# Display cabinet with drop-front bar

**Who and why**
- For households that want to show glassware, keep table linen and cutlery, and serve drinks from one piece of living-room furniture.
- Floor-standing, against a wall, with glazed display space, drawers and a drop-front bar. Traditional style, cream.

**Volume and making**
- 2,000 a year.
- We are a general furniture maker: solid wood and panel work, veneering, finishing and assembly. Outside suppliers cover metalwork, castings, plastics, glass, textiles and hardware.

**Size and mass**
- At most 1,700 mm wide, 1,400 mm high and 420 mm deep, shut, handles included.
- At most 90 kg empty.

**Display**
- At least 2 m of shelf run behind glass, for pieces up to 280 mm tall.
- Each raised shelf carries 30 N.

**Bar**
- Holds bottles up to 400 mm tall, 200 N in all.
- Open, it gives a level serving surface 650 to 850 mm above the floor, with at least 550 x 350 mm clear.
- The surface takes 200 N anywhere, including a front corner.
- The flap takes at least 2 s to fall and at most 25 N to lift.

**Drawers**
- Each carries 100 N and travels at least 270 mm.

**Use and safety**
- Heated, dry rooms.
- Must not tip with everything open and loaded; fixing to the wall is acceptable.
- To pass EN 14749 for domestic storage furniture.

**Delivery**
- Flat-packed. Two adults build it with a screwdriver and no glue; only fixing to the wall may need a drill.

The designer's answer:

**Where the bar goes**

The serving height settles the layout. A surface about 750 mm up leaves room below for drawers and above for bottles. I put the bar floor's top at 744 mm and the underside of the cabinet top at 1,231 mm, which gives 487 mm for 400 mm bottles. Three drawer fronts of 206 mm fill the space below. Two would be 311 mm high, deep for cutlery and linen; a fourth would add 210 mm and take the 1,253 mm cabinet past 1,400 mm.

I consider two bays, with the bar on one side. The flap's load would then pull mostly on one wall fixing. Three bays with the bar in the middle share it between two. Three equal bays of 684 mm would make a cabinet over 2.1 m wide, so the glazed ones shrink to 376 mm and the whole comes to 1,540 mm.

Each glazed bay has two glass shelves above its floor: six levels, about 2.2 m. One shelf per bay gives only 1.5 m. Three would leave 280 mm between levels, and the wall bracket takes 50 mm of the uppermost.

**Boards, joints and backs**

All the boards are MDF. Foil-faced particleboard would serve for the plain ones, but its open core won't take a moulded edge, and I want one cream paint over flat and moulded pieces alike. The uprights are 16 mm thick: a standard cam bore 12.5 mm deep leaves 3.5 mm. The buyer can't glue, so cams draw the carcass together and 8 mm dowels take the shear. The uprights' cams face the glazed bays, under covers, which keeps them out of the bar.

The backs are 3 mm fibreboard in grooves on all four edges, to resist racking. Structural 16 mm backs would add about 1.67 m² x 13 mm x 750 kg/m³ = 16 kg to a cabinet of about 75 kg, and break the 90 kg limit.

Under 200 N of bottles a bare 16 mm bar floor sags about 2.5 mm (684 mm span, E = 3,000 MPa), and creep multiplies that. The open flap passes only 7.5 mm above the top drawer, so I glue two 16 x 40 mm rails underneath. They raise the second moment of area from 0.11 to 1.08 million mm⁴, and the sag drops to about 0.3 mm.

**Holding up the flap**

The flap is 696 x 497 mm and weighs about 3.7 kg. With 200 N at the middle of its free edge, the moment at the hinges is 200 x 0.49 + 8.6 = 107 N m. If a corner load falls wholly on one side, that stay pulls about (98 + 4.3) / 0.222 = 460 N.

A telescopic stay is the tidy answer, but its studs would be 123 mm apart shut and 505 mm open, and no simple tube grows fourfold. I choose folding stays with links of 305 and 202 mm. A lug stops the knee about 10 degrees short of straight, so it always folds the right way. Plain links would let the flap slam, so each knee has a one-way rotary damper that is free on the return.

At that corner load the stay lifts its flap bracket with about 345 N, or 86 N on each of four screws on average. I expect such a screw, 12 mm deep in MDF, to hold about 500 N. The stay also lifts the near hinge by roughly 130 N, so the flap's hinges have solid bases with four screws each, the front pair beside the pivots.

**Framed fronts**

Traditional fronts mean mitred frames. Doors and flap share a 79 mm moulding, 19 mm thick at the crown. A 35 mm hinge cup sunk 12 mm leaves 3.2 mm under the shallow quirk, its thinnest place. A 9 x 9 mm rebate takes either a 4 mm toughened pane with clips or a 9 mm panel, glued in flush because the flap's back becomes the table. On the drawers, 79 mm rails would leave only 48 mm of panel for the hand; a 59 mm moulding leaves 88 mm.

A door weighs about 5 kg. Two hinges 944 mm apart see only about 11 N of sideways pull each, so I don't add a third.

**Drawers and depth**

Standard 300 mm full-extension ball slides fix the drawer depth. Slides of 350 mm would push the 382 mm overall depth, handles included, past 420 mm. The box is 657.8 mm wide, leaving 13.1 mm a side for slides 12.7 mm thick. A 3 mm bottom has a tongue in the front and eight screws into the sides and back.

**Making 2,000 a year**

Plain boards are sawn, then bored and grooved on CNC machines, so they are rectangles of one thickness with stock drill sizes. The 22 mm top gets its thumbnail edge from a profile cutter. Frame strips keep one section along their length; they are mitred, rebated, moulded and bored for two 6 mm dowels a corner. The plinth strips are also mitred, moulded and bored, and the front feet get a routed cove.

Six handles a cabinet make 12,000 a year, enough for a zinc die casting. It parts along its ridge, and a slide forms the seats and cores the rosettes and screw holes. It is then drilled, tapped M4, tumbled and plated dark. Glass, hinges, stays, slides, cams, legs and screws are bought.

**Putting it together**

The factory glues the frames, the bar floor's rails and the wall pads, and glues and screws the plinth and feet, with their glides and the two middle legs, under the bottom. The buyer:

1. fits slides, hinge plates, stay plates and shelf supports to the loose panels;
2. cams the bar floor between the partitions, and stands all four uprights on the base;
3. slides in the middle back, screws down the flap, and fits its stays through the open top;
4. slides in the outer backs and locks on the top;
5. sets the two middle legs to the floor and screws the cabinet to the wall;
6. lays in the shelves, hangs the doors, builds the drawers and pushes them home.

A skirting board holds the cabinet off the wall, commonly by 10 to 25 mm. At 25 mm the 60 mm wall screw would reach only 20.5 mm into the wall, about half of its 40 mm plug, and a buyer without a longer one might leave the cabinet free to tip. So for each of the two wall fixings we also pack a 5 x 80 mm screw, which reaches 40.5 mm, and two 3 mm and two 9 mm packers. These are 50 mm squares with a 6 mm hole, cut from the boards for the backs and the flap panel, and fill up to 24 mm in steps of 3. The buyer drills the wall 60 mm deep and plugs it, threads the packers on the screw's tip behind the cabinet, pushes the cabinet back and drives the screw. The model has a wall without a skirting, so these loose parts aren't drawn.

**Against the brief**

- Size: met, 1,540 x 1,253 x 382 mm with handles.
- Mass: met on paper at about 75 kg; to be weighed.
- Display: met, 2.2 m of run; 320 mm clear even under the wall bracket.
- Glass shelves: met by calculation; 30 N x 360 mm / 4 over a 310 x 5 mm section gives 2.1 MPa, against a bending strength of 120 MPa for toughened glass (EN 12150).
- Bottles: height met, 487 mm. The 200 N load is met by calculation for the floor's stiffness, with 0.3 mm of sag, and for its strength, with 0.7 MPa in the rails where such MDF bears at least 20 MPa; creep is to be tested.
- Serving surface: met, level at 752 mm, with 628 mm between stay brackets and about 413 mm of clear depth between the hinge cups and the handle's two screw heads, which stand 3 mm proud near the free edge. The surface lies 8.5 mm above the bar floor, so there is a step.
- 200 N on the flap: to be tested. I estimate that the middle of the free edge sags 15 mm, which is visible; a thicker panel would cost lifting effort. This stays open: the top rail must be stiffened, say with a steel bar let into it, which the model doesn't have yet, and the lifting force worked out again against 25 N.
- Fall time: to be tested; I estimate 3 s.
- Lifting: met by calculation, 8.6 N m / 0.443 m = 19 N at the handle.
- Drawer travel: met, 130 + 170 = 300 mm.
- 100 N in a drawer: to be tested. The thin bottom may sag 5 to 6 mm, and more with time. Its creep must be worked out, and a rib or a thicker sheet added if the tongue or screws could let go.
- Tipping: to be tested. The flap load alone gives 200 N x 0.48 m = 96 N m about the front glides. With the rest open and the drawers loaded, I estimate 40 N on each of two wall screws 1.2 m up. The cabinet must not be used unfixed.
- EN 14749: to be tested.
- Delivery: to be tested with two buyers; their steps need only a screwdriver and no glue.
- Heated, dry rooms: met; plain MDF is made for dry conditions (EN 622-5).

Other weak spots remain. The backs have 0.5 mm of play at each edge, so the carcass can lean slightly before they bear; the buyer must be told to square it before screwing it to the wall. The middle legs stand 235 mm behind the carcass front to stay out of sight, so the bottom's front edge needs a sag test; if it fails, the legs must come forward. A skirting thicker than 25 mm is beyond the packers and wall screws in the box, so the instructions must have the buyer get longer screws and more packers before using the cabinet. The shelf heights are fixed.

design.py (build123d, millimetres) builds the pieces and their assembly, and ends with product, the parts list, where each made piece names the folder of its shop programs. Part 1 of 2:

FILE: design.py
"""Flat-pack display cabinet: two glazed doors, a drop-front bar and three drawers."""
from math import acos, atan2, degrees, dist

from build123d import *


# Carcass: x = 0 in the middle, y = 0 at the rear
WIDTH, DEPTH, HEIGHT = 1540, 370, 1253
CASE_W, CASE_D, PARTITION_X = 1500, 335, 350
EASE_R = 1  # board edges that a hand meets
BOARD, HDF = 16, 3
TOP_T, TOP_NOSE, TOP_SLOPE, TOP_R, EDGE_R = 22, 6, 16, 26, 3  # thumbnail edge
BOTTOM_W, BOTTOM_D = 1508, 356
GLIDE_H, PLINTH_H = 3, 77
CASE_Z, TOP_Z = GLIDE_H + PLINTH_H + BOARD, HEIGHT - TOP_T
CASE_H, SIDE_X, BAY = TOP_Z - CASE_Z, (CASE_W - BOARD) / 2, 2 * PARTITION_X - BOARD
SHOWCASE_X = (SIDE_X + PARTITION_X) / 2  # the middle of a glazed bay
UPRIGHTS = [(-SIDE_X, 1), (-PARTITION_X, -1), (PARTITION_X, 1), (SIDE_X, -1)]  # x, and the way to its glazed bay
BACK_Y, GROOVE_W, GROOVE_D, TONGUE, DECK_GROOVE_L = -10.5, 3.6, 5, 4.5, 2 * SIDE_X  # grooves for backs and drawer bottoms
GROOVE_Y, BACK_FACE, BACK_REAR = BACK_Y - GROOVE_W / 2, BACK_Y - HDF / 2, BACK_Y + HDF / 2
ANCHOR_XS, ANCHOR_OFFSET, ANCHOR_LEG, ANCHOR_D, ANCHOR_T, ANCHOR_SCREWS = (-SHOWCASE_X, SHOWCASE_X), 35, 50, 6, 2.5, (-10, 10)  # wall brackets

# 32 mm system: 5 mm holes, the front row 37 behind the edge
SYSTEM, SETBACK, SYSTEM_D, HOLE_DEPTH = 32, 37, 5, 12.5
ROW_YS = (SETBACK - CASE_D, SETBACK - CASE_D + 8 * SYSTEM)
CAM_YS, COVER_D, COVER_T = (ROW_YS[0], -60), 20, 0.5  # cams in the glazed bays lie under covers
DOWEL_YS = (CAM_YS[0] + SYSTEM, CAM_YS[1] - SYSTEM)
CAM_D, CAM_DEPTH, CAM_SETBACK = 15, 12.5, 34  # standard 15 mm cam connector
DOWEL_D, PIN_D, DOWEL_L, DOWEL_IN = 8, 6, 30, 11  # carcass and mitre dowels
FACE_DEPTH, DOWEL_DEPTH, PIN_DEPTH = DOWEL_IN + 0.5, DOWEL_L - DOWEL_IN + 0.5, DOWEL_L / 2 + 0.5  # in faces, edges and mitres
DOWEL_PLAY, BORE_PLAY = 0.08, 0.5  # dowels, and cups and cams, are so much under their holes
PEG_GRIP = 0.2  # pegs of glides and shelf supports are barbed; drawn plain, over the barbs
SCREW_PILOT, SCREW_DEPTH, LONG_DEPTH, CLEARANCE_D, HEAD_D = 2.8, 13, 26, 4.5, 8  # 4 mm screws
SMALL_PILOT, SMALL_DEPTH, SMALL_CLEARANCE, SMALL_HEAD = 2, 18, 3.2, 6  # 3 mm screws

# Plinth
PLINTH_T, PLINTH_TOP, PLINTH_INSET, TOE_H, TOE_R = 32, 16, 2, 5, 3
BELLY, VALLEY, VALLEY_D = (40, 24.5), (26, 22.5), 3  # height and thickness; the quirk lies in the valley
PLINTH_X, PLINTH_Y = BOTTOM_W / 2 - PLINTH_INSET - PLINTH_TOP, BOTTOM_D - PLINTH_INSET - PLINTH_TOP  # inner faces
FOOT_L, FOOT_SOLE, COVE_END, COVE_R, NOSE_R = 172, 108, (162, 64), 70, 14  # from the inner corner
PLINTH_SCREW_YS, FOOT_DOWEL_XS, PLINTH_PIN_ZS, PLINTH_PIN_T = (-234, -106), (30, 94), (12, 42), 6
LEG_Y, LEG_FLANGE, LEG_PITCH, GLIDE_SETBACK = -100, 4, 44, 40  # a leg under each partition
LEG_SCREWS = [(x * LEG_PITCH / 2, y * LEG_PITCH / 2) for x in (-1, 1) for y in (-1, 1)]
BASE_FIXINGS = [(s * (PLINTH_X + PLINTH_TOP / 2), y) for s in (-1, 1) for y in PLINTH_SCREW_YS]
FOOT_DOWELS = [(s * (PLINTH_X - x), -PLINTH_Y - PLINTH_TOP / 2) for s in (-1, 1) for x in FOOT_DOWEL_XS]

# Fronts
GAP, STANDOFF, FRONT_T, PANEL_T = 4, 2, 19, 9
FRONT_Y, FRONT_Z = -CASE_D - STANDOFF, CASE_Z + GAP
DOOR_W, DOOR_H = CASE_W / 2 - PARTITION_X - GAP, CASE_H - 2 * GAP
DOOR_X, MID_W, DRAWER_H = (CASE_W / 2 + PARTITION_X) / 2, 2 * PARTITION_X - GAP, 206
FLAP_Z = FRONT_Z + 3 * (DRAWER_H + GAP)
FLAP_H, BAR_Z = TOP_Z - GAP - FLAP_Z, FLAP_Z - GAP / 2 + BOARD / 2
BAR_TOP, BAR_REAR = BAR_Z + BOARD / 2, GROOVE_Y - 0.5
BAR_RAIL_H, BAR_RAIL_YS, BAR_DOWEL_XS = 40, (GAP + BOARD / 2 - CASE_D, BAR_REAR - BOARD / 2), (-280, 0, 280)  # two rails stiffen the bar floor
BUMPER_L = 25  # strips along each partition's front edge, level with the top and bottom rails

# Frame mouldings, from the outer edge inward
WIDE, NARROW = 79, 59
BEAD_W, BEAD_T, BEAD_R, QUIRK_W, QUIRK_D, CROWN_RUN = 18, 17, 6, 2.4, 1.8, 11
INNER_W, INNER_T, SMALL_R, LIP_W, LIP_T = 10, 16, 2, 4, 13
REBATE, PANEL_ROOM, PIN_T, PIN_US = 9, 0.7, 8, {WIDE: (24, 54), NARROW: (20, 35)}

# Glass
PANE_T, PANE_ROOM, CLIP_U, CLIP_PITCH, CLIP_T = 4, 2, 56, 560, 3
SHELF_T, SHELF_D, SHELF_ZS, SHELF_DROP = 5, 310, (472, 856), 9  # undersides
SUCKER_X, SUCKER_H, SUCKER_STEM = 8, 2, 3

# Handle: 96 mm hole centres; bow sections are x, height, half width, half thickness
HANDLE_XS, HANDLE_U, ROSE_X, COLLAR_X = (-48, 48), 42, 56, 34
BOW = [(0, 22, 7.5, 2.4), (12, 21.3, 7, 2.4), (24, 19, 5.2, 2.5), (34, 16, 3.6, 2.7), (42, 13, 3.5, 3), (48, 10, 3.8, 3.6), (56, 3.5, 3, 2.5)]
RIB = [(0, 23.2, 3.8, 2.3), (12, 22.3, 3.3, 2.2), (24, 19.9, 2, 1.9), (31, 17.2, 1, 1)]
ROSE_R, PETAL_ROOT, PETAL_TIP, PETAL_SINK, PETAL_LS = 7, 9, 4.2, 2.5, (10.5, 12)  # petals across and along
POST, COLLAR_R = (4.8, 3.4, 10), 4.1
ROSE_CORE = (4, 2.4, 5)  # hollow behind each rosette
HANDLE_TAP, TAP_DEPTH, TAP_DRILL, TAP_DRILL_DEPTH = 4, 8.5, 3.3, 10

# Four-pivot cup hinges, two to a front
# Standard 35 mm bore with screws 48 apart. Fittings have x off their panel and y back from its front edge
OVERLAY, DOOR_SWING, FLAP_SWING = BOARD - GAP / 2, 95, 90
OUTER_LINK, INNER_LINK = LINKS = ((17.5, -8.5), (0, -8.5)), ((11, 9.5), (-5.5, -3.5))  # pins in the arm and in the cup
OUTER_BEND, INNER_BEND, LINK_T, LINK_W, LINK_PIN, CUP_RIM = 17, 12, 3.8, 9, 2.4, -8.6
CUP_D, CUP_DEPTH, CUP_U, CUP_SCREW_U, CUP_SCREWS = 35, 12, 20.5, 26.5, (-24, 24)
DOOR_HINGES, FLAP_HINGES = (-472, 472), (-240, 240)  # from the middle of the front
PLATE_H, PLATE_T, PLATE_SCREWS, FORK_T, CLAMP_Y, STEEL = 8, 2, (-SYSTEM / 2, SYSTEM / 2), 2.5, 50, 1.2
HINGE_BASE_T, HINGE_BASE_W, HINGE_BASE_YS = 4, 48, (4, 64)  # the flap's hinges are screwed straight down
HINGE_BASE_SCREWS = [(y, z) for y in (12, 56) for z in PLATE_SCREWS]  # the front pair beside the inner link's pin

# Flap stays: two folding flat links, with a one-way rotary damper in the knee. Each stud as height over the bar floor, and y
STAY_FOOT, STAY_HEAD, STAY_X, STAY_SCREWS = (280, 10), (400, SETBACK), 16, (-40, -20, 20, 40)
ARM_L, ROD_L, STAY_W, STAY_T, DAMPER_D, DAMPER_T, STUD_D, EYE_T = 305, 202, 18, 2.5, 44, 7, 8, 6
STUD_END = STAY_X + EYE_T / 2 + 0.1

# Drawers, heights from the lower edge of the front; standard 300 x 35 x 12.7 ball slides
SLIDE_L, SLIDE_H, SLIDE_T, STAGES = 300, 35, 12.7, (130, 170)
SLIDE_GAP = SLIDE_T + 0.4  # within the slides' +0.5 / -0, bare or painted; taken up by the inner rails' screw tabs
SLIDE_HOLES, RAIL_HOLES, SLIDE_ENDS, CATCH_Y = (SETBACK, SETBACK + 7 * SYSTEM), (58, 250), (10, 290), 16
OUTER_BALLS, INNER_BALLS, BALL_D, WEB_X = (6.5, 14), (9, 9.8), 3, 4.6  # each row of balls as one bead
BOX_W, BOX_D, BOX_H, BOX_Z, BOX_BACK = BAY - 2 * SLIDE_GAP, 314, 125, 29, 302
BOX_X, SLIDE_Z, BOX_SCREWS = (BOX_W - BOARD) / 2, BOX_Z + BOX_H / 2, (-SYSTEM, SYSTEM)
TONGUE_W, BASE_SCREW_YS, BASE_SCREW_XS = 570, (80, 220), (-240, -80, 80, 240)
RAIL_GROOVE_U, RAIL_GROOVE_L = BOX_Z - HDF / 2, TONGUE_W + 2 * GROOVE_W
BASE_SCREWS = [(s * BOX_X, y) for s in (-1, 1) for y in BASE_SCREW_YS] + [(x, BOX_BACK) for x in BASE_SCREW_XS]
DRAWER_ZS, DRAWERS_OUT = [FRONT_Z + i * (DRAWER_H + GAP) for i in range(3)], (0, 1, 0)

X, Y, Z = Vector(1, 0, 0), Vector(0, 1, 0), Vector(0, 0, 1)
LOW, MID, HIGH = Align.MIN, Align.CENTER, Align.MAX


def facing(point, z_dir, x_dir=None):
    return Location(Plane(origin=point, x_dir=x_dir, z_dir=z_dir))


def bore(points, face, d, depth):
    with Locations(*[facing(p, face) for p in points]):
        Hole(d / 2, depth)


def countersink(points, face, d, head):
    with Locations(*[facing(p, face) for p in points]):
        CounterSinkHole(d / 2, head / 2, BOARD + 1, counter_sink_angle=90)


def block(xs, ys, zs, mode=Mode.ADD):
    with Locations((min(xs), min(ys), min(zs))):
        Box(*[abs(b - a) for a, b in (xs, ys, zs)], align=LOW, mode=mode)


def rod(point, way, d, length, mode=Mode.ADD):
    with Locations(facing(point, way)):
        Cylinder(d / 2, length, align=(MID, MID, LOW), mode=mode)


def groove(point, face, length):
    """A stopped groove along x."""
    with BuildSketch(Plane(point, X, face)) as slot:
        SlotOverall(length, GROOVE_W)
    extrude(slot.sketch, -GROOVE_D, mode=Mode.SUBTRACT)


def edge_joint(cams, dowels, edge, face):
    """The holes of a cam joint in the board whose edge butts."""
    bore(cams, edge, DOWEL_D, CAM_SETBACK)
    bore([Vector(p) - edge * CAM_SETBACK + face * BOARD / 2 for p in cams], face, CAM_D, CAM_DEPTH)
    bore(dowels, edge, DOWEL_D, DOWEL_DEPTH)


def face_joint(cams, dowels, face):
    """The holes of a cam joint in the board that takes the bolts."""
    bore(cams, face, SYSTEM_D, HOLE_DEPTH)
    bore(dowels, face, DOWEL_D, FACE_DEPTH)


def mirrored(part):
    with BuildPart() as other:
        add(part)
        mirror(about=Plane.YZ, mode=Mode.REPLACE)
    return other.part


# Carcass


def deck_joints(z, face):
    """What the top and the bottom have for the uprights and backs."""
    face_joint(*[[(x, y, z) for x, _ in UPRIGHTS for y in ys] for ys in (CAM_YS, DOWEL_YS)], face)
    groove((0, BACK_Y, z), face, DECK_GROOVE_L)


def top_section(reach):
    """From the nose inward."""
    with BuildSketch() as section:
        with BuildLine():
            Polyline((0, TOP_NOSE), (0, 0), (reach, 0), (reach, TOP_T), (TOP_SLOPE, TOP_T))
            RadiusArc((0, TOP_NOSE), (TOP_SLOPE, TOP_T), TOP_R)
        make_face()
        fillet(section.vertices().sort_by_distance((0, 0))[0], EDGE_R)
    return section.sketch


def make_top():
    with BuildPart() as top:
        with BuildSketch(Plane.XZ):
            with Locations((-WIDTH / 2, 0)):
                add(top_section(WIDTH / 2))
            mirror(about=Plane.YZ)
        extrude(amount=DEPTH, dir=-Y)
        with BuildSketch(Plane.YZ), Locations((-DEPTH, 0)):
            add(top_section(DEPTH))
        extrude(amount=WIDTH, both=True, mode=Mode.INTERSECT)
        deck_joints(0, -Z)
        bore([(x + d, BACK_FACE - ANCHOR_OFFSET, 0) for x in ANCHOR_XS for d in ANCHOR_SCREWS], -Z, SCREW_PILOT, SCREW_DEPTH)
    return top.part


def make_bottom():
    with BuildPart() as bottom:
        Box(BOTTOM_W, BOTTOM_D, BOARD, align=(MID, HIGH, LOW))
        fillet(bottom.edges().filter_by(Plane.XY).sort_by(Axis.Y)[:6], EDGE_R)
        deck_joints(BOARD, Z)
        countersink([(x, y, BOARD) for x, y in BASE_FIXINGS], Z, CLEARANCE_D, HEAD_D)
        bore([(x, y, 0) for x, y in FOOT_DOWELS], -Z, DOWEL_D, FACE_DEPTH)
        bore([(s * PARTITION_X + x, LEG_Y + y, 0) for s in (-1, 1) for x, y in LEG_SCREWS], -Z, SCREW_PILOT, SCREW_DEPTH)
    return bottom.part


def upright(shelf_face, back_faces):
    """A left-hand upright, with its cams in the face that carries the shelves."""
    with BuildPart() as board:
        Box(BOARD, CASE_D, CASE_H, align=(MID, HIGH, LOW))
        fillet(board.edges().filter_by(Axis.Z).group_by(Axis.Y)[0], EASE_R)
        for z, edge in ((0, -Z), (CASE_H, Z)):
            edge_joint([(0, y, z) for y in CAM_YS], [(0, y, z) for y in DOWEL_YS], edge, X * shelf_face)
        for s in back_faces:
            block((s * BOARD / 2, s * (BOARD / 2 - GROOVE_D)), (GROOVE_Y, GROOVE_Y + GROOVE_W), (0, CASE_H), Mode.SUBTRACT)
        bore([(shelf_face * BOARD / 2, y, z - SHELF_DROP - CASE_Z) for y in ROW_YS for z in SHELF_ZS], X * shelf_face, SYSTEM_D, HOLE_DEPTH)
    return board.part


def make_left_side():
    with BuildPart() as side:
        add(upright(1, [1]))
        bore([(BOARD / 2, ROW_YS[0], CASE_H / 2 + z + d) for z in DOOR_HINGES for d in PLATE_SCREWS], X, SYSTEM_D, HOLE_DEPTH)
    return side.part


def make_right_side():
    return mirrored(make_left_side())


def make_left_partition():
    with BuildPart() as partition:
        add(upright(-1, [-1, 1]))
        face_joint(*[[(BOARD / 2, y, BAR_Z - CASE_Z) for y in ys] for ys in (CAM_YS, DOWEL_YS)], X)
        bore([(BOARD / 2, y - CASE_D, z + SLIDE_Z - CASE_Z) for y in SLIDE_HOLES for z in DRAWER_ZS], X, SYSTEM_D, HOLE_DEPTH)
        bore([(BOARD / 2, STAY_HEAD[1] - CASE_D, BAR_TOP + STAY_HEAD[0] + d - CASE_Z) for d in PLATE_SCREWS], X, SYSTEM_D, HOLE_DEPTH)
    return partition.part


def make_right_partition():
    return mirrored(make_left_partition())


def make_bar_floor():
    with BuildPart() as floor:
        block((-BAY / 2, BAY / 2), (-CASE_D, BAR_REAR), (-BOARD / 2, BOARD / 2))
        fillet(floor.edges().filter_by(Axis.X).group_by(Axis.Y)[0], EASE_R)
        for s in (-1, 1):
            edge_joint(*[[(s * BAY / 2, y, 0) for y in ys] for ys in (CAM_YS, DOWEL_YS)], X * s, -Z)
        bore([(x + d, y - CASE_D, BOARD / 2) for x in FLAP_HINGES for y, d in HINGE_BASE_SCREWS], Z, SCREW_PILOT, SCREW_DEPTH)
        bore([(x, y, -BOARD / 2) for x in BAR_DOWEL_XS for y in BAR_RAIL_YS], -Z, DOWEL_D, FACE_DEPTH)
    return floor.part


def make_bar_rail():
    with BuildPart() as rail:
        Box(BAY - 1, BOARD, BAR_RAIL_H, align=(MID, MID, HIGH))
        bore([(x, 0, 0) for x in BAR_DOWEL_XS], Z, DOWEL_D, DOWEL_DEPTH)
    return rail.part


def back(bay):
    with BuildPart() as sheet:
        Box(bay + 2 * TONGUE, HDF, CASE_H + 2 * TONGUE, align=(MID, MID, LOW))
    return sheet.part


def make_outer_back():
    with BuildPart() as sheet:
        add(back(SIDE_X - PARTITION_X - BOARD))
        bore([(0, -HDF / 2, TONGUE + CASE_H - ANCHOR_OFFSET)], -Y, ANCHOR_D, HDF)
    return sheet.part


def make_middle_back():
    return back(BAY)


def make_wall_pad():  # fills the room between back and wall at each wall screw
    with BuildPart() as pad:
        Box(ANCHOR_LEG, -BACK_REAR, ANCHOR_LEG, align=(MID, HIGH, MID))
        bore([(0, 0, 0)], Y, ANCHOR_D, -BACK_REAR)
    return pad.part


# Base: mouldings lie along x on their backs, y up the plinth, the mitre at x = 0


def plinth_section():
    below, above, level = VALLEY[0] - QUIRK_W / 2, VALLEY[0] + QUIRK_W / 2, VALLEY[1]
    with BuildSketch() as section:
        with BuildLine():
            Polyline(BELLY, (PLINTH_H, PLINTH_TOP), (PLINTH_H, 0), (0, 0), (0, PLINTH_T), (TOE_H, PLINTH_T),
                     (below, level), (below, level - VALLEY_D), (above, level - VALLEY_D), (above, level))
            TangentArc(BELLY, (above, level), tangent=Vector(BELLY) - Vector(PLINTH_H, PLINTH_TOP))
        make_face()
        fillet(section.vertices().group_by(Axis.X)[0].sort_by(Axis.Y)[-1], TOE_R)
    return section.sketch


def plinth(length):
    with BuildPart() as strip:
        with BuildSketch(Plane.YZ.offset(-PLINTH_T)):
            add(plinth_section())
        extrude(amount=length + PLINTH_T)
        split(bisect_by=Plane((0, 0, 0), z_dir=X + Z))
        bore([(-PLINTH_PIN_T, y, PLINTH_PIN_T) for y in PLINTH_PIN_ZS], -X - Z, PIN_D, PIN_DEPTH)
    return strip.part


def make_right_plinth():
    with BuildPart() as strip:
        add(plinth(PLINTH_Y))
        bore([(PLINTH_Y + y, PLINTH_H, PLINTH_TOP / 2) for y in PLINTH_SCREW_YS], Y, SCREW_PILOT, LONG_DEPTH)
        bore([(PLINTH_Y - GLIDE_SETBACK, 0, PLINTH_T / 2)], -Y, SYSTEM_D, HOLE_DEPTH)
    return strip.part


def make_left_plinth():
    return mirrored(make_right_plinth())


def make_left_foot():
    with BuildPart() as foot:
        add(plinth(FOOT_L))
        with BuildSketch():
            with BuildLine():
                RadiusArc((FOOT_SOLE, 0), COVE_END, COVE_R)
                RadiusArc(COVE_END, (FOOT_L, PLINTH_H), -NOSE_R)
                Polyline((FOOT_L, PLINTH_H), (FOOT_L + 10, PLINTH_H), (FOOT_L + 10, 0), (FOOT_SOLE, 0))
            make_face()
        extrude(amount=PLINTH_T, both=True, mode=Mode.SUBTRACT)
        bore([(x, PLINTH_H, PLINTH_TOP / 2) for x in FOOT_DOWEL_XS], Y, DOWEL_D, DOWEL_DEPTH)
        bore([(GLIDE_SETBACK, 0, PLINTH_T / 2)], -Y, SYSTEM_D, HOLE_DEPTH)
    return foot.part


def make_right_foot():
    return mirrored(make_left_foot())


# Fronts: strips lie along x on their backs, the outer edge at y = 0


def frame_lines(width):
    """Where the band begins and ends, and where the lip begins."""
    return BEAD_W + QUIRK_W, width - LIP_W - INNER_W - QUIRK_W, width - LIP_W


def frame_section(width):
    """Outer bead, quirk, crowned band, quirk, inner bead and lip, over a rebate."""
    band_a, band_b, lip = frame_lines(width)
    inner, rebate = band_b + QUIRK_W, width - REBATE
    with BuildSketch() as section:
        with BuildLine():
            Polyline((band_b, BEAD_T), (band_b, INNER_T - QUIRK_D), (inner, INNER_T - QUIRK_D), (inner, INNER_T), (lip, INNER_T),
                     (lip, LIP_T), (width, LIP_T), (width, PANEL_T), (rebate, PANEL_T), (rebate, 0), (0, 0), (0, BEAD_T),
                     (BEAD_W, BEAD_T), (BEAD_W, BEAD_T - QUIRK_D), (band_a, BEAD_T - QUIRK_D), (band_a, BEAD_T))
            crown = Line((band_a + CROWN_RUN, FRONT_T), (band_b - CROWN_RUN, FRONT_T))
            TangentArc(crown @ 0, (band_a, BEAD_T), tangent=-X)
            TangentArc(crown @ 1, (band_b, BEAD_T), tangent=X)
        make_face()
        for corner, radius in (((0, BEAD_T), BEAD_R), ((0, 0), EASE_R), ((lip, INNER_T), SMALL_R)):
            fillet(section.vertices().sort_by_distance(corner)[0], radius)
    return section.sketch


def strip(length, width):
    with BuildPart() as moulding:
        with BuildSketch(Plane.YZ):
            add(frame_section(width))
        extrude(amount=length / 2, both=True)
        for s in (-1, 1):
            split(bisect_by=Plane((s * length / 2, 0, 0), z_dir=-X * s - Y))
            bore([(s * (length / 2 - u), u, PIN_T) for u in PIN_US[width]], X * s + Y, PIN_D, PIN_DEPTH)
    return moulding.part


def cup_bores(xs):
    bore([(x, CUP_U, 0) for x in xs], -Z, CUP_D, CUP_DEPTH)
    bore([(x + d, CUP_SCREW_U, 0) for x in xs for d in CUP_SCREWS], -Z, SCREW_PILOT, SCREW_DEPTH)


def make_door_stile():
    with BuildPart() as stile:
        add(strip(DOOR_H, WIDE))
        bore([(s * CLIP_PITCH / 2, CLIP_U, 0) for s in (-1, 1)], -Z, SCREW_PILOT, SCREW_DEPTH)
    return stile.part


def make_hinge_stile():
    with BuildPart() as stile:
        add(make_door_stile())
        cup_bores(DOOR_HINGES)
    return stile.part

def make_door_bottom_rail():
    with BuildPart() as rail:
        add(strip(DOOR_W, WIDE))
        bore([(0, CLIP_U, 0)], -Z, SCREW_PILOT, SCREW_DEPTH)
    return rail.part


def make_door_top_rail():
    with BuildPart() as rail:
        add(make_door_bottom_rail())
        bore([(x, HANDLE_U, 0) for x in HANDLE_XS], -Z, CLEARANCE_D, FRONT_T + 1)
    return rail.part

def make_flap_top_rail():
    with BuildPart() as rail:
        add(strip(MID_W, WIDE))
        bore([(x, HANDLE_U, 0) for x in HANDLE_XS], -Z, CLEARANCE_D, FRONT_T + 1)
    return rail.part


def make_flap_bottom_rail():
    with BuildPart() as rail:
        add(strip(MID_W, WIDE))
        cup_bores(FLAP_HINGES)
    return rail.part


def make_flap_right_stile():
    x = BAR_TOP + STAY_FOOT[0] - FLAP_Z - FLAP_H / 2
    with BuildPart() as stile:
        add(strip(FLAP_H, WIDE))
        bore([(x + d, (MID_W - BAY) / 2 + STAY_X, 0) for d in STAY_SCREWS], -Z, SCREW_PILOT, SCREW_DEPTH)
    return stile.part


def make_flap_left_stile():
    return mirrored(make_flap_right_stile())


def make_drawer_top_rail():
    return strip(MID_W, NARROW)


def make_drawer_bottom_rail():
    with BuildPart() as rail:
        add(strip(MID_W, NARROW))
        groove((0, RAIL_GROOVE_U, 0), -Z, RAIL_GROOVE_L)
    return rail.part


def make_drawer_stile():
    u = MID_W / 2 - BOX_X
    with BuildPart() as stile:
        add(strip(DRAWER_H, NARROW))
        face_joint([(0, u, 0)], [(x, u, 0) for x in BOX_SCREWS], -Z)
    return stile.part


def infill(width, height, frame, room, thick):
    """A board or pane that lies in a frame's rebate."""
    margin = 2 * (frame - REBATE + room)
    with BuildPart() as sheet:
        Box(width - margin, height - margin, thick, align=(MID, MID, LOW))
    return sheet.part


def make_flap_panel():
    return infill(MID_W, FLAP_H, WIDE, PANEL_ROOM, PANEL_T)


def make_drawer_panel():
    with BuildPart() as panel:
        add(infill(MID_W, DRAWER_H, NARROW, PANEL_ROOM, PANEL_T))
        bore([(x, 0, 0) for x in HANDLE_XS], -Z, CLEARANCE_D, PANEL_T)
    return panel.part


# Drawer box: y back from the front


def make_drawer_left_side():
    cam_z = DRAWER_H / 2 - BOX_Z
    with BuildPart() as side:
        Box(BOARD, BOX_D, BOX_H, align=(MID, LOW, LOW))
        fillet(side.edges().filter_by(Axis.Y).group_by(Axis.Z)[-1], EASE_R)
        edge_joint([(0, 0, cam_z)], [(0, 0, cam_z + d) for d in BOX_SCREWS], -Y, X)
        countersink([(-BOARD / 2, BOX_BACK, BOX_H / 2 + d) for d in BOX_SCREWS], -X, CLEARANCE_D, HEAD_D)
        bore([(-BOARD / 2, STANDOFF + y, BOX_H / 2) for y in RAIL_HOLES], -X, SCREW_PILOT, SCREW_DEPTH)
        bore([(0, y, 0) for y in BASE_SCREW_YS], -Z, SMALL_PILOT, SMALL_DEPTH)
    return side.part


def make_drawer_right_side():
    return mirrored(make_drawer_left_side())


def make_drawer_back():
    with BuildPart() as board:
        Box(BOX_W - 2 * BOARD, BOARD, BOX_H, align=(MID, MID, LOW))
        fillet(board.edges().filter_by(Axis.X).group_by(Axis.Z)[-1], EASE_R)
        for s in (-1, 1):
            bore([(s * (BOX_W / 2 - BOARD), 0, BOX_H / 2 + d) for d in BOX_SCREWS], X * s, SCREW_PILOT, LONG_DEPTH)
        bore([(x, 0, 0) for x in BASE_SCREW_XS], -Z, SMALL_PILOT, SMALL_DEPTH)
    return board.part


def make_drawer_bottom():
    with BuildPart() as bottom:
        with BuildSketch() as plan:
            with Locations((0, SMALL_R)):
                Rectangle(BOX_W, BOX_D - SMALL_R, align=(MID, LOW))
                Rectangle(TONGUE_W, TONGUE + SMALL_R, align=(MID, HIGH))
            fillet(plan.vertices().group_by(Axis.Y)[1].sort_by(Axis.X)[1:3], SMALL_R)
        extrude(amount=HDF)
        countersink([(x, y, 0) for x, y in BASE_SCREWS], -Z, SMALL_CLEARANCE, SMALL_HEAD)
    return bottom.part


# Handle: z out of the front


def spindle(rows):
    with BuildPart() as body:
        for x, z, half_w, half_t in [(-x, *rest) for x, *rest in rows[:0:-1]] + rows:
            with BuildSketch(Plane.YZ.offset(x)), Locations((0, z)):
                Ellipse(half_w, half_t)
        loft()
    return body.part


def petal(length):
    with BuildPart() as leaf:
        Cone(PETAL_ROOT, PETAL_TIP, length, align=(MID, MID, LOW))
        fillet(leaf.edges().sort_by(Axis.Z)[-1], 1)
    return leaf.part


def handle_casting():
    """A ribbed bow between two beads, on posts and diamond rosettes."""
    collar_z = dict(row[:2] for row in BOW)[COLLAR_X]
    with BuildPart() as casting:
        add(spindle(BOW))
        add(spindle(RIB))
        for s in (-1, 1):
            with Locations((s * ROSE_X, 0, 0.5)):
                Sphere(ROSE_R)
            for way, length in ((Y, PETAL_LS[0]), (-Y, PETAL_LS[0]), (X * s, PETAL_LS[1])):
                with Locations(facing((s * ROSE_X, 0, -PETAL_SINK), way)):
                    add(petal(length))
            with Locations((s * HANDLE_XS[1], 0, 0)):
                Cone(*POST, align=(MID, MID, LOW))
            with Locations((s * COLLAR_X, 0, collar_z)):
                Sphere(COLLAR_R)
        split(bisect_by=Plane.XY)
    return casting.part


def make_handle():
    with BuildPart() as handle:
        add(handle_casting())
        with Locations((-ROSE_X, 0), (ROSE_X, 0)):
            Cone(*ROSE_CORE, align=(MID, MID, LOW), mode=Mode.SUBTRACT)
        for d, depth in ((TAP_DRILL, TAP_DRILL_DEPTH), (HANDLE_TAP, TAP_DEPTH)):
            bore([(x, 0, 0) for x in HANDLE_XS], -Z, d, depth)
    return handle.part


# Bought parts, to their outer sizes; the springs, detents, valves and adjusters inside them are left undrawn


def turned(*outline):
    with BuildPart() as body:
        with BuildSketch(Plane.XZ):
            Polygon((0, outline[0][1]), *outline, (0, outline[-1][1]), align=None)
        revolve(axis=Axis.Z)
    return body.part


def recessed(part, top, span):
    with BuildPart() as body:
        add(part)
        with Locations((0, 0, top)):
            for turn in (0, 90):
                Box(span, span / 4, 3, rotation=(0, 0, turn), mode=Mode.SUBTRACT)
    return body.part


def make_wood_screw(d, length):
    return recessed(turned((0.15, -length), (d / 2, 1.2 * d - length), (d / 2, -d / 2), (d, 0)), 0, d)


def make_pan_screw(d, length, head_d, head_h, point):
    return recessed(turned((point / 2, -length), (d / 2, d - point - length), (d / 2, 0), (head_d / 2, 0), (head_d / 2, 0.45 * head_h), (0.3 * head_d, head_h)), head_h, 4)


def make_dowel(d):
    return turned((d / 2 - 1, 0), (d / 2, 1), (d / 2, DOWEL_L - 1), (d / 2 - 1, DOWEL_L))


def make_cam_bolt():
    neck, head = CAM_SETBACK - 9, CAM_SETBACK - 1.7
    return recessed(turned((2.4, -11), (3, -10), (3, 0), (3.9, 0), (3.9, neck), (1.8, neck), (1.8, head), (3.25, head), (3.25, head + 3)), head + 3, 4)


def make_cam():
    """Locked: the bolt's neck lies along +x, half a turn from the gate by which it came in."""
    with BuildPart() as cam:
        Cylinder((CAM_D - BORE_PLAY) / 2, 12, align=(MID, MID, HIGH))
        rod((0, 0, -4.5), -Z, 7.4, 8, Mode.SUBTRACT)
        block((-8, 8), (-1.9, 8), (-BOARD / 2 - 1.9, -BOARD / 2 + 1.9), Mode.SUBTRACT)
        block((-8, 0), (-1.9, 1.9), (-12, -BOARD / 2), Mode.SUBTRACT)
    return recessed(cam.part, 0, 7)


def make_cam_cover():
    return turned((COVER_D / 2, 0), (COVER_D / 2, COVER_T))


def make_glide():
    peg = (SYSTEM_D + PEG_GRIP) / 2
    return turned((7, 0), (8, 1), (8, GLIDE_H), (peg, GLIDE_H), (peg, GLIDE_H + 10))


def make_leg():
    """Its foot screws 5 up or down, to meet the floor; drawn as one with the socket"""
    height = GLIDE_H + PLINTH_H
    with BuildPart() as leg:
        add(turned((19, 0), (20, 1), (20, 12), (13, 12), (13, 20), (17, 20), (17, height)))
        with BuildSketch(Plane.XY.offset(height)):
            RectangleRounded(LEG_PITCH + 16, LEG_PITCH + 16, 8)
        extrude(amount=-LEG_FLANGE)
        countersink([(x, y, height - LEG_FLANGE) for x, y in LEG_SCREWS], -Z, CLEARANCE_D, HEAD_D)
    return leg.part


def make_bumper():
    with BuildPart() as bumper:
        Box(BOARD - 2 * EASE_R, STANDOFF, BUMPER_L, align=(MID, HIGH, MID))
    return bumper.part


def make_wall_bracket():
    with BuildPart() as bracket:
        block((-20, 20), (-ANCHOR_LEG, 0), (-ANCHOR_LEG, 0))
        block((-20, 20), (-ANCHOR_LEG, -ANCHOR_T), (-ANCHOR_LEG, -ANCHOR_T), Mode.SUBTRACT)
        bore([(x, -ANCHOR_OFFSET, 0) for x in ANCHOR_SCREWS], Z, CLEARANCE_D, ANCHOR_T)
        bore([(0, 0, -ANCHOR_OFFSET)], Y, ANCHOR_D, ANCHOR_T)
    return bracket.part


def make_wall_plug():
    with BuildPart() as plug:
        Cylinder(4, 40, align=(MID, MID, HIGH))
        bore([(0, 0, 0)], Z, 3.8, 40)
    return plug.part


def make_shelf():
    with BuildPart() as shelf:
        Box(SIDE_X - PARTITION_X - BOARD - 2 * PANE_ROOM, SHELF_D, SHELF_T, align=(MID, HIGH, LOW))
        chamfer(shelf.edges(), 0.5)
    return shelf.part


def make_shelf_support():
    seat, tip = SHELF_DROP - SUCKER_H, SUCKER_X + 5
    with BuildPart() as support:
        with BuildSketch(Plane.XZ):
            Polygon((0, -5), (3, -5), (4, seat - 4), (tip, seat - 3), (tip, seat), (0, seat), align=None)
        extrude(amount=5, both=True)
        rod((0, 0, 0), -X, SYSTEM_D + PEG_GRIP, 10)
        bore([(SUCKER_X, 0, seat)], Z, SUCKER_STEM, SUCKER_H)
    return support.part


def make_suction_cup():
    """Pressed flat by the shelf."""
    return turned((SUCKER_STEM / 2, -2 * SUCKER_H), (SUCKER_STEM / 2, -SUCKER_H), (3.5, -SUCKER_H), (5, 0))


def make_pane_clip():
    wall = WIDE - REBATE - CLIP_U
    with BuildPart() as clip:
        block((-7, 7), (-7, wall + 8), (-CLIP_T, 0))
        block((-7, 7), (wall, wall + 8), (0, PANEL_T - PANE_T))
        block((-7, 7), (wall, wall + PANE_ROOM), (0, PANEL_T - 1))
        bore([(0, 0, 0)], Z, CLEARANCE_D, CLIP_T)
    return clip.part


def swung(swing):
    """Where the links take a front that has turned by swing, as a move from shut."""
    a, b = (Vector(arm) - Vector(cup).rotate(Axis.Z, -swing) for arm, cup in LINKS)
    outer, inner, span = dist(*OUTER_LINK), dist(*INNER_LINK), (b - a).length
    corner = degrees(acos((outer**2 + span**2 - inner**2) / (2 * outer * span)))
    return Pos(a + (b - a).rotate(Axis.Z, corner) * outer / span) * Rot(0, 0, -swing)


def cup_turn(swing):
    """How far the cup has then turned on the outer link, which swings the other way."""
    arm, cup = map(Vector, OUTER_LINK)
    return swing + (cup - arm).get_angle((swung(swing) * Pos(cup)).position - arm)


def make_hinge_cup():
    """The rim of its pocket meets the inner link and stops the door."""
    x, floor, screw_x = CUP_U - OVERLAY, -STANDOFF - CUP_DEPTH, CUP_SCREW_U - OVERLAY
    with BuildPart() as cup:
        rod((x, floor, 0), Y, CUP_D - BORE_PLAY, CUP_DEPTH)
        with BuildSketch(Plane.XZ.offset(STANDOFF)), Locations((screw_x, 0)):
            SlotCenterToCenter(2 * CUP_SCREWS[1], 17, rotation=90)
        extrude(amount=-STEEL)
        for start, half in ((CUP_RIM, LINK_W / 2 + 0.1), (x, 6.1)):
            block((start, x + 15.5), (floor + 0.7, 0), (-half, half), Mode.SUBTRACT)
        for _, pin in LINKS:
            rod((*pin, -6), Z, LINK_PIN, 12)
        bore([(screw_x, -STANDOFF, z) for z in CUP_SCREWS], -Y, CLEARANCE_D, STEEL)
    return cup.part


def make_hinge_link(pins, bend):
    with BuildPart() as link:
        with BuildSketch():
            with BuildLine() as path:
                RadiusArc(*pins, bend)
            SlotArc(path.edge(), LINK_T)
            with Locations(*pins):
                Circle(LINK_PIN / 2 + 0.05, mode=Mode.SUBTRACT)
        extrude(amount=LINK_W / 2, both=True)
    return link.part


def hinge_head(*tail):
    """The fork that carries the links' pins; tail is the rest of its outline."""
    (x, y), knee, half = OUTER_LINK[0], INNER_LINK[0][1], LINK_W / 2 + 0.1
    nose = x + 3.5
    with BuildPart() as head:
        with BuildSketch():
            Polygon((PLATE_H - 3, knee), (x - 2.5, y - 2.5), (nose, y - 2.5), (nose, knee + 4), *tail, align=None)
        extrude(amount=6, both=True)
        block((0, nose - STEEL), (y - 3, knee + 3), (-half, half), Mode.SUBTRACT)
        for pin, _ in LINKS:
            rod((*pin, -6), Z, LINK_PIN, 12)
    return head.part


def make_hinge_arm():
    """Its slotted channel slides on to the mounting plate, under the clamp screw, and sets the depth by 1 each way."""
    outer, end, half = PLATE_H + FORK_T, CLAMP_Y + 10, LINK_W / 2 + 0.1
    with BuildPart() as arm:
        add(hinge_head((outer, SETBACK), (outer, end), (PLATE_H - 3, end)))
        block((0, PLATE_H), (SETBACK - 17, end), (-half, half), Mode.SUBTRACT)
        block((0, outer), (CLAMP_Y - 4, end), (-2.1, 2.1), Mode.SUBTRACT)
    return arm.part


def make_flap_hinge_base():
    """Fork, solid rib and flange are one piece."""
    toe, heel = HINGE_BASE_YS
    with BuildPart() as base:
        add(hinge_head((HINGE_BASE_T, heel), (0, heel), (0, INNER_LINK[0][1])))
        with BuildSketch(Plane.YZ), Locations((toe, 0)):
            RectangleRounded(heel - toe, HINGE_BASE_W, 6, align=(LOW, MID))
        extrude(amount=HINGE_BASE_T)
        countersink([(HINGE_BASE_T, y, z) for y, z in HINGE_BASE_SCREWS], X, CLEARANCE_D, HEAD_D)
    return base.part


def make_mounting_plate():
    """Its oval holes set a front by 2 each way along the hinge line."""
    with BuildPart() as plate:
        with BuildSketch(Plane.YZ), Locations((SETBACK, 0)):
            SlotCenterToCenter(SYSTEM + 4, 15, rotation=90)
            with Locations(*[(0, z) for z in PLATE_SCREWS]):
                SlotCenterToCenter(4, 6.5, rotation=90, mode=Mode.SUBTRACT)
        extrude(amount=PLATE_T)
        block((0, PLATE_H), (SETBACK - 15, CLAMP_Y + 8), (-4.5, 4.5))
        bore([(0, CLAMP_Y, 0)], -X, 4, PLATE_H)
    return plate.part


def stud(y, root):
    """A shouldered pin for a stay's eye, tapped M5."""
    rod((root, y, 0), X, STUD_D + 4, 2 * STAY_X - STUD_END - root)
    rod((root, y, 0), X, STUD_D, STUD_END - root)
    bore([(STUD_END, y, 0)], X, 5, 10)


def stay_link(length, side):
    """A flat bar from its eye along y to the knee; side is the face of the eye that it is flush with."""
    with BuildPart() as link:
        with BuildSketch(Plane.YZ.offset(side * EYE_T / 2)), Locations((length / 2, 0)):
            SlotCenterToCenter(length, STAY_W)
        extrude(amount=-side * STAY_T)
        rod((-EYE_T / 2, 0, 0), X, STAY_W, EYE_T)
        bore([(EYE_T / 2, 0, 0)], X, STUD_D + 0.1, EYE_T)
    return link.part


def stay_angles(swing):
    """The ways from head and from foot to the knee, in degrees up from +y. The knee hangs under the head, so its weight leaves the flap shut."""
    head, foot = Vector(STAY_HEAD), (swung(swing) * Pos(*STAY_FOOT)).position
    span = foot - head
    corner = degrees(acos((ARM_L**2 + span.length**2 - ROD_L**2) / (2 * ARM_L * span.length)))
    knee = head + span.normalized().rotate(Axis.Z, -corner) * ARM_L
    return [degrees(atan2((knee - end).X, (knee - end).Y)) for end in (head, foot)]


def make_stay_plate():
    with BuildPart() as plate:
        with BuildSketch(Plane.YZ), Locations((STAY_HEAD[1], 0)):
            RectangleRounded(30, SYSTEM + 24, 6)
        extrude(amount=PLATE_T)
        bore([(0, STAY_HEAD[1], z) for z in PLATE_SCREWS], -X, 6.5, PLATE_T)
        stud(STAY_HEAD[1], 0)
    return plate.part


def make_stay_bracket():
    """Its four screws lie in line with the stay's pull."""
    ear = (2 * STAY_X - STUD_END - 4, 2 * STAY_X - STUD_END - 1)
    with BuildPart() as bracket:
        block((STAY_X - 12, STAY_X + 12), (-STANDOFF, 0), (STAY_SCREWS[0] - 8, STAY_SCREWS[-1] + 8))
        block(ear, (0, STAY_FOOT[1] + 7), (-12, 12))
        bore([(STAY_X, 0, z) for z in STAY_SCREWS], Y, CLEARANCE_D, STANDOFF)
        stud(STAY_FOOT[1], ear[0])
    return bracket.part


def make_stay_arm():
    """Its damper brakes the knee as it opens, with 2 N m at 10 rpm, and lets it fold freely. The lug stops the rod short of straight, with the flap level."""
    arm_way, rod_way = stay_angles(FLAP_SWING)
    face = EYE_T / 2 - STAY_T - 0.1
    with BuildPart() as arm:
        add(stay_link(ARM_L, -1))
        with Locations(Pos(0, ARM_L) * Rot(rod_way + 180 - arm_way, 0, 0)):
            rod((face, 0, 0), -X, DAMPER_D, DAMPER_T)
            rod((face, 0, 0), X, STUD_D, STAY_T + 0.2)
            rod((face + STAY_T + 0.2, 0, 0), X, STUD_D + 6, 1.5)
            block((face, EYE_T / 2), (8, 17), (STAY_W / 2, STAY_W / 2 + 4))
    return arm.part


def make_stay_rod():
    with BuildPart() as link:
        add(stay_link(ROD_L, 1))
        bore([(EYE_T / 2, ROD_L, 0)], X, STUD_D + 0.1, STAY_T)
    return link.part


def make_outer_rail():
    stop = SLIDE_ENDS[1] - 10 - STAGES[0]
    with BuildPart() as rail:
        block((0, 10.5), (2, 2 + SLIDE_L), (0, SLIDE_H / 2))
        block((STEEL, 10.5), (2, SLIDE_ENDS[1]), (0, 15), Mode.SUBTRACT)
        rod((OUTER_BALLS[0], 2, OUTER_BALLS[1]), Y, BALL_D, SLIDE_L)
        block((0, WEB_X - 0.4), (stop - 5, stop), (6, 9))
        mirror(about=Plane.XY)
        bore([(0, y, 0) for y in SLIDE_HOLES], -X, 6.5, STEEL)
    return rail.part


def make_middle_rail():
    front, rear = SLIDE_ENDS
    with BuildPart() as rail:
        block((WEB_X, 11.5), SLIDE_ENDS, (0, 13))
        block((WEB_X + STEEL, 11.5), SLIDE_ENDS, (0, 10), Mode.SUBTRACT)
        rod((OUTER_BALLS[0], 0, OUTER_BALLS[1]), Y, BALL_D + 0.1, SLIDE_L, Mode.SUBTRACT)
        rod((INNER_BALLS[0], front, INNER_BALLS[1]), Y, BALL_D, rear - front)
        block((1.8, WEB_X), (rear - 10, rear), (6, 9))
        block((WEB_X, 7.6), (front, CATCH_Y), (0, 5))
        mirror(about=Plane.XY)
        bore([(WEB_X, y, 0) for y in (*SLIDE_HOLES, SLIDE_HOLES[0] + STAGES[0])], -X, 10, STEEL)
        block((WEB_X, WEB_X + STEEL), (50, 70), (-4, 4), Mode.SUBTRACT)
    return rail.part


def make_inner_rail():
    with BuildPart() as rail:
        block((6.5, SLIDE_T), (2, SLIDE_ENDS[1] - 1), (0, 9))
        block((6.5, SLIDE_T - STEEL), (2, SLIDE_L), (0, 7), Mode.SUBTRACT)
        rod((INNER_BALLS[0], 0, INNER_BALLS[1]), Y, BALL_D + 0.1, SLIDE_L, Mode.SUBTRACT)
        block((WEB_X, SLIDE_T), (2, SLIDE_ENDS[0]), (0, 4))
        mirror(about=Plane.XY)
        for y in RAIL_HOLES:
            rod((SLIDE_T, y, 0), X, 12, SLIDE_GAP - SLIDE_T)
        bore([(SLIDE_T, y, 0) for y in RAIL_HOLES], X, CLEARANCE_D, STEEL)
    return rail.part

def make_release_lever():
    """Its nose is the drawer's outer stop; pressing the free end lifts it over the middle rail's tab."""
    y, web = CATCH_Y + STAGES[1], SLIDE_T - STEEL
    with BuildPart() as lever:
        with BuildSketch():
            Polygon((8, y - 22), (9.3, y - 22), (9.3, y + 48), (web, y + 48), (web, y + 56), (8, y + 56), (8, y + 6), (6.8, y + 1), (6.8, y), (8, y), align=None)
        extrude(amount=4.5, both=True)
    return lever.part


# Places


def fitting(x, z, turn, y=-CASE_D):
    """At the front edge of a panel whose face looks along +x (turn 0), -x (180) or +z (-90)."""
    return Pos(x, y, z) * Rot(0, turn, 0)

def frame_places(front, width, height):
    """Bottom rail, right stile, top rail, left stile."""
    return [front * Rot(0, 0, 90 * i) * Pos(0, -(width if i % 2 else height) / 2, 0) for i in range(4)]


def screwed(places, points, face):
    return [place * facing(p, face) for place in places for p in points]


if __name__ == "__main__":
    HANDS = ((-1, 0), (1, 180))
    UPENDED = Rot(90, 0, 0)
    doors = [Pos(s * DOOR_X, FRONT_Y, FRONT_Z + DOOR_H / 2) * UPENDED for s in (-1, 1)]
    flap = Pos(0, FRONT_Y, FLAP_Z + FLAP_H / 2) * UPENDED
    boxes = [Pos(0, FRONT_Y - out * sum(STAGES), z) for z, out in zip(DRAWER_ZS, DRAWERS_OUT)]
    drawers = [box * Pos(0, 0, DRAWER_H / 2) * UPENDED for box in boxes]
    fronts = [(d, DOOR_W, DOOR_H, WIDE) for d in doors] + [(flap, MID_W, FLAP_H, WIDE)] + [(d, MID_W, DRAWER_H, NARROW) for d in drawers]
    frames = [frame_places(*front[:3]) for front in fronts]
    mitre_pins = [place * facing(((h if i % 2 else w) / 2 - u, u, PIN_T), X + Y) * Pos(0, 0, -DOWEL_L / 2)
                  for (_, w, h, size), frame in zip(fronts, frames) for i, place in enumerate(frame) for u in PIN_US[size]]
    clips = [place * Pos(x, CLIP_U, 0) for frame in frames[:2] for i, place in enumerate(frame) for x in ((-CLIP_PITCH / 2, CLIP_PITCH / 2) if i % 2 else (0,))]
    handles = [frame[2] * Pos(0, HANDLE_U, FRONT_T) for frame in frames[:3]] + [d * Pos(0, 0, PANEL_T) for d in drawers]

    # Cam joints, in pairs: z runs from the bolt's shoulder into the edge, x to the face that takes the cam
    def case_joints(ys):
        ends = [facing((x, y, z), way, X * s) for z, way in ((CASE_Z, Z), (TOP_Z, -Z)) for x, s in UPRIGHTS for y in ys]
        return ends + [facing((s * BAY / 2, y, BAR_Z), -X * s, -Z) for s in (-1, 1) for y in ys]

    def box_joints(offsets):
        return [box * facing((s * BOX_X, 0, DRAWER_H / 2 + d), Y, -X * s) for box in boxes for s in (-1, 1) for d in offsets]

    bolts = case_joints(CAM_YS) + box_joints([0])
    cams = [bolt * Pos(BOARD / 2, 0, CAM_SETBACK) * Rot(0, 90, 0) for bolt in bolts]
    dowels = case_joints(DOWEL_YS) + box_joints(BOX_SCREWS)
    feet = [Pos(s * PLINTH_X, -PLINTH_Y, GLIDE_H) * UPENDED for s in (-1, 1)]
    glides = [p for s in (-1, 1) for p in ((s * (PLINTH_X + PLINTH_T / 2), -GLIDE_SETBACK), (s * (PLINTH_X - GLIDE_SETBACK), -PLINTH_Y - PLINTH_T / 2))]
    legs = [Pos(s * PARTITION_X, LEG_Y) for s in (-1, 1)]
    supports = [Pos(x + s * BOARD / 2, y, z - SHELF_DROP) * Rot(0, 0, 90 - 90 * s) for x, s in UPRIGHTS for z in SHELF_ZS for y in ROW_YS]
    door_hinges = [fitting(s * (SIDE_X - BOARD / 2), CASE_Z + CASE_H / 2 + z, turn) for s, turn in HANDS for z in DOOR_HINGES]
    flap_hinges = [fitting(x, BAR_TOP, -90) for x in FLAP_HINGES]
    hinges = door_hinges + flap_hinges
    stay_plates, brackets = [[fitting(s * BAY / 2, BAR_TOP + z, turn) for s, turn in HANDS] for z, _ in (STAY_HEAD, STAY_FOOT)]
    arms, rods = [[Pos(s * (BAY / 2 - STAY_X), y - CASE_D, BAR_TOP + z) * Rot(way, 0, 0) for s in (-1, 1)] for (z, y), way in zip((STAY_HEAD, STAY_FOOT), stay_angles(0))]
    outer_rails, middle_rails, inner_rails = [[fitting(s * BAY / 2, z + SLIDE_Z, turn, -CASE_D - out * run) for z, out in zip(DRAWER_ZS, DRAWERS_OUT) for s, turn in HANDS]
                                              for run in (0, STAGES[0], sum(STAGES))]
    anchors = [Pos(x, BACK_FACE, TOP_Z) for x in ANCHOR_XS]
    bumpers = [Pos(s * PARTITION_X, -CASE_D, z) for s in (-1, 1) for z in (FRONT_Z + HANDLE_U, FRONT_Z + DOOR_H - HANDLE_U)]

    def copies(part, places):
        return [place * part for place in places]

    fitting_screw, euro_screw, long_screw = make_pan_screw(4, 14, 7.5, 2.5, 0.5), make_pan_screw(6.3, 13, 8.5, 2, 5), make_wood_screw(4, 40)
    dowel, pin = make_dowel(DOWEL_D - DOWEL_PLAY), make_dowel(PIN_D - DOWEL_PLAY)
    cup, outer_link, inner_link = make_hinge_cup(), make_hinge_link(OUTER_LINK, OUTER_BEND), make_hinge_link(INNER_LINK, INNER_BEND)
    assembly = Compound(children=[
        Pos(0, 0, TOP_Z) * make_top(),  # Top-1
        Pos(0, 0, CASE_Z - BOARD) * make_bottom(),  # Bottom-1
        Pos(-SIDE_X, 0, CASE_Z) * make_left_side(),  # Left side-1
        Pos(SIDE_X, 0, CASE_Z) * make_right_side(),  # Right side-1
        Pos(-PARTITION_X, 0, CASE_Z) * make_left_partition(),  # Left partition-1
        Pos(PARTITION_X, 0, CASE_Z) * make_right_partition(),  # Right partition-1
        Pos(0, 0, BAR_Z) * make_bar_floor(),  # Bar floor-1
        *copies(make_bar_rail(), [Pos(0, y, BAR_TOP - BOARD) for y in BAR_RAIL_YS]),  # Bar rail
        *copies(make_outer_back(), [Pos(s * SHOWCASE_X, BACK_Y, CASE_Z - TONGUE) for s in (-1, 1)]),  # Outer back
        Pos(0, BACK_Y, CASE_Z - TONGUE) * make_middle_back(),  # Middle back-1
        *copies(make_wall_pad(), [Pos(x, 0, TOP_Z - ANCHOR_OFFSET) for x in ANCHOR_XS]),  # Wall pad
        feet[0] * Rot(0, -90, 0) * make_left_plinth(),  # Left plinth-1
        feet[1] * Rot(0, 90, 0) * make_right_plinth(),  # Right plinth-1
        feet[0] * make_left_foot(),  # Left foot-1
        feet[1] * make_right_foot(),  # Right foot-1
        *copies(make_door_bottom_rail(), [f[0] for f in frames[:2]]),  # Door bottom rail
        *copies(make_door_top_rail(), [f[2] for f in frames[:2]]),  # Door top rail
        *copies(make_hinge_stile(), [frames[0][3], frames[1][1]]),  # Hinge stile
        *copies(make_door_stile(), [frames[0][1], frames[1][3]]),  # Door stile
        frames[2][0] * make_flap_bottom_rail(),  # Flap bottom rail-1
        frames[2][1] * make_flap_right_stile(),  # Flap right stile-1
        frames[2][2] * make_flap_top_rail(),  # Flap top rail-1
        frames[2][3] * make_flap_left_stile(),  # Flap left stile-1
        flap * make_flap_panel(),  # Flap panel-1
        *copies(make_drawer_bottom_rail(), [f[0] for f in frames[3:]]),  # Drawer bottom rail
        *copies(make_drawer_top_rail(), [f[2] for f in frames[3:]]),  # Drawer top rail
        *copies(make_drawer_stile(), [f[i] for f in frames[3:] for i in (3, 1)]),  # Drawer stile
        *copies(make_drawer_panel(), drawers),  # Drawer panel
        *copies(make_drawer_left_side(), [b * Pos(-BOX_X, 0, BOX_Z) for b in boxes]),  # Drawer left side
        *copies(make_drawer_right_side(), [b * Pos(BOX_X, 0, BOX_Z) for b in boxes]),  # Drawer right side
        *copies(make_drawer_back(), [b * Pos(0, BOX_BACK, BOX_Z) for b in boxes]),  # Drawer back
        *copies(make_drawer_bottom(), [b * Pos(0, 0, BOX_Z - HDF) for b in boxes]),  # Drawer bottom
        *copies(make_handle(), handles),  # Handle
        *copies(infill(DOOR_W, DOOR_H, WIDE, PANE_ROOM, PANE_T), [d * Pos(0, 0, PANEL_T - PANE_T) for d in doors]),  # Pane
        *copies(make_pane_clip(), clips),  # Pane clip
        *copies(make_shelf(), [Pos(s * SHOWCASE_X, GROOVE_Y - PANE_ROOM, z) for s in (-1, 1) for z in SHELF_ZS]),  # Glass shelf
        *copies(make_shelf_support(), supports),  # Shelf support
        *copies(make_suction_cup(), screwed(supports, [(SUCKER_X, 0, SHELF_DROP)], Z)),  # Suction cup
        *copies(cup, door_hinges),  # Hinge cup
        *copies(outer_link, door_hinges),  # Outer link
        *copies(inner_link, door_hinges),  # Inner link
        *copies(make_hinge_arm(), door_hinges),  # Hinge arm
        *copies(make_mounting_plate(), door_hinges),  # Mounting plate
        *copies(cup, flap_hinges),  # Flap hinge cup
        *copies(outer_link, flap_hinges),  # Flap outer link
        *copies(inner_link, flap_hinges),  # Flap inner link
        *copies(make_flap_hinge_base(), flap_hinges),  # Flap hinge base
        *copies(make_stay_plate(), stay_plates),  # Stay plate
        *copies(make_stay_arm(), arms),  # Stay arm
        *copies(make_stay_rod(), rods),  # Stay rod
        *copies(make_stay_bracket(), brackets),  # Stay bracket
        *copies(make_outer_rail(), outer_rails),  # Outer rail
        *copies(make_middle_rail(), middle_rails),  # Middle rail
        *copies(make_inner_rail(), inner_rails),  # Inner rail
        *copies(make_release_lever(), inner_rails),  # Release lever
        *copies(make_cam_bolt(), bolts),  # Cam bolt
        *copies(make_cam(), cams),  # Cam
        *copies(make_cam_cover(), cams[:4 * len(UPRIGHTS)]),  # Cam cover
        *copies(dowel, [d * Pos(0, 0, -DOWEL_IN) for d in dowels]),  # Dowel
        *copies(dowel, [facing((x, y, CASE_Z - BOARD + DOWEL_IN), -Z) for x, y in FOOT_DOWELS]),  # Foot dowel
        *copies(dowel, [facing((x, y, BAR_TOP - BOARD + DOWEL_IN), -Z) for y in BAR_RAIL_YS for x in BAR_DOWEL_XS]),  # Bar dowel
        *copies(pin, mitre_pins),  # Mitre dowel
        *copies(pin, [f * facing((s * PLINTH_PIN_T, y, PLINTH_PIN_T), X * s - Z) * Pos(0, 0, -DOWEL_L / 2) for s, f in zip((-1, 1), feet) for y in PLINTH_PIN_ZS]),  # Plinth dowel
        *copies(make_glide(), [Pos(x, y) for x, y in glides]),  # Glide
        *copies(make_leg(), legs),  # Leg
        *copies(make_bumper(), bumpers),  # Bumper
        *copies(make_wall_bracket(), anchors),  # Wall bracket
        *copies(make_wall_plug(), screwed(anchors, [(0, -BACK_FACE, -ANCHOR_OFFSET)], -Y)),  # Wall plug

        *copies(make_pan_screw(5, 60, 10, 3.5, 0.5), screwed(anchors, [(0, -ANCHOR_T, -ANCHOR_OFFSET)], -Y)),  # Wall screw
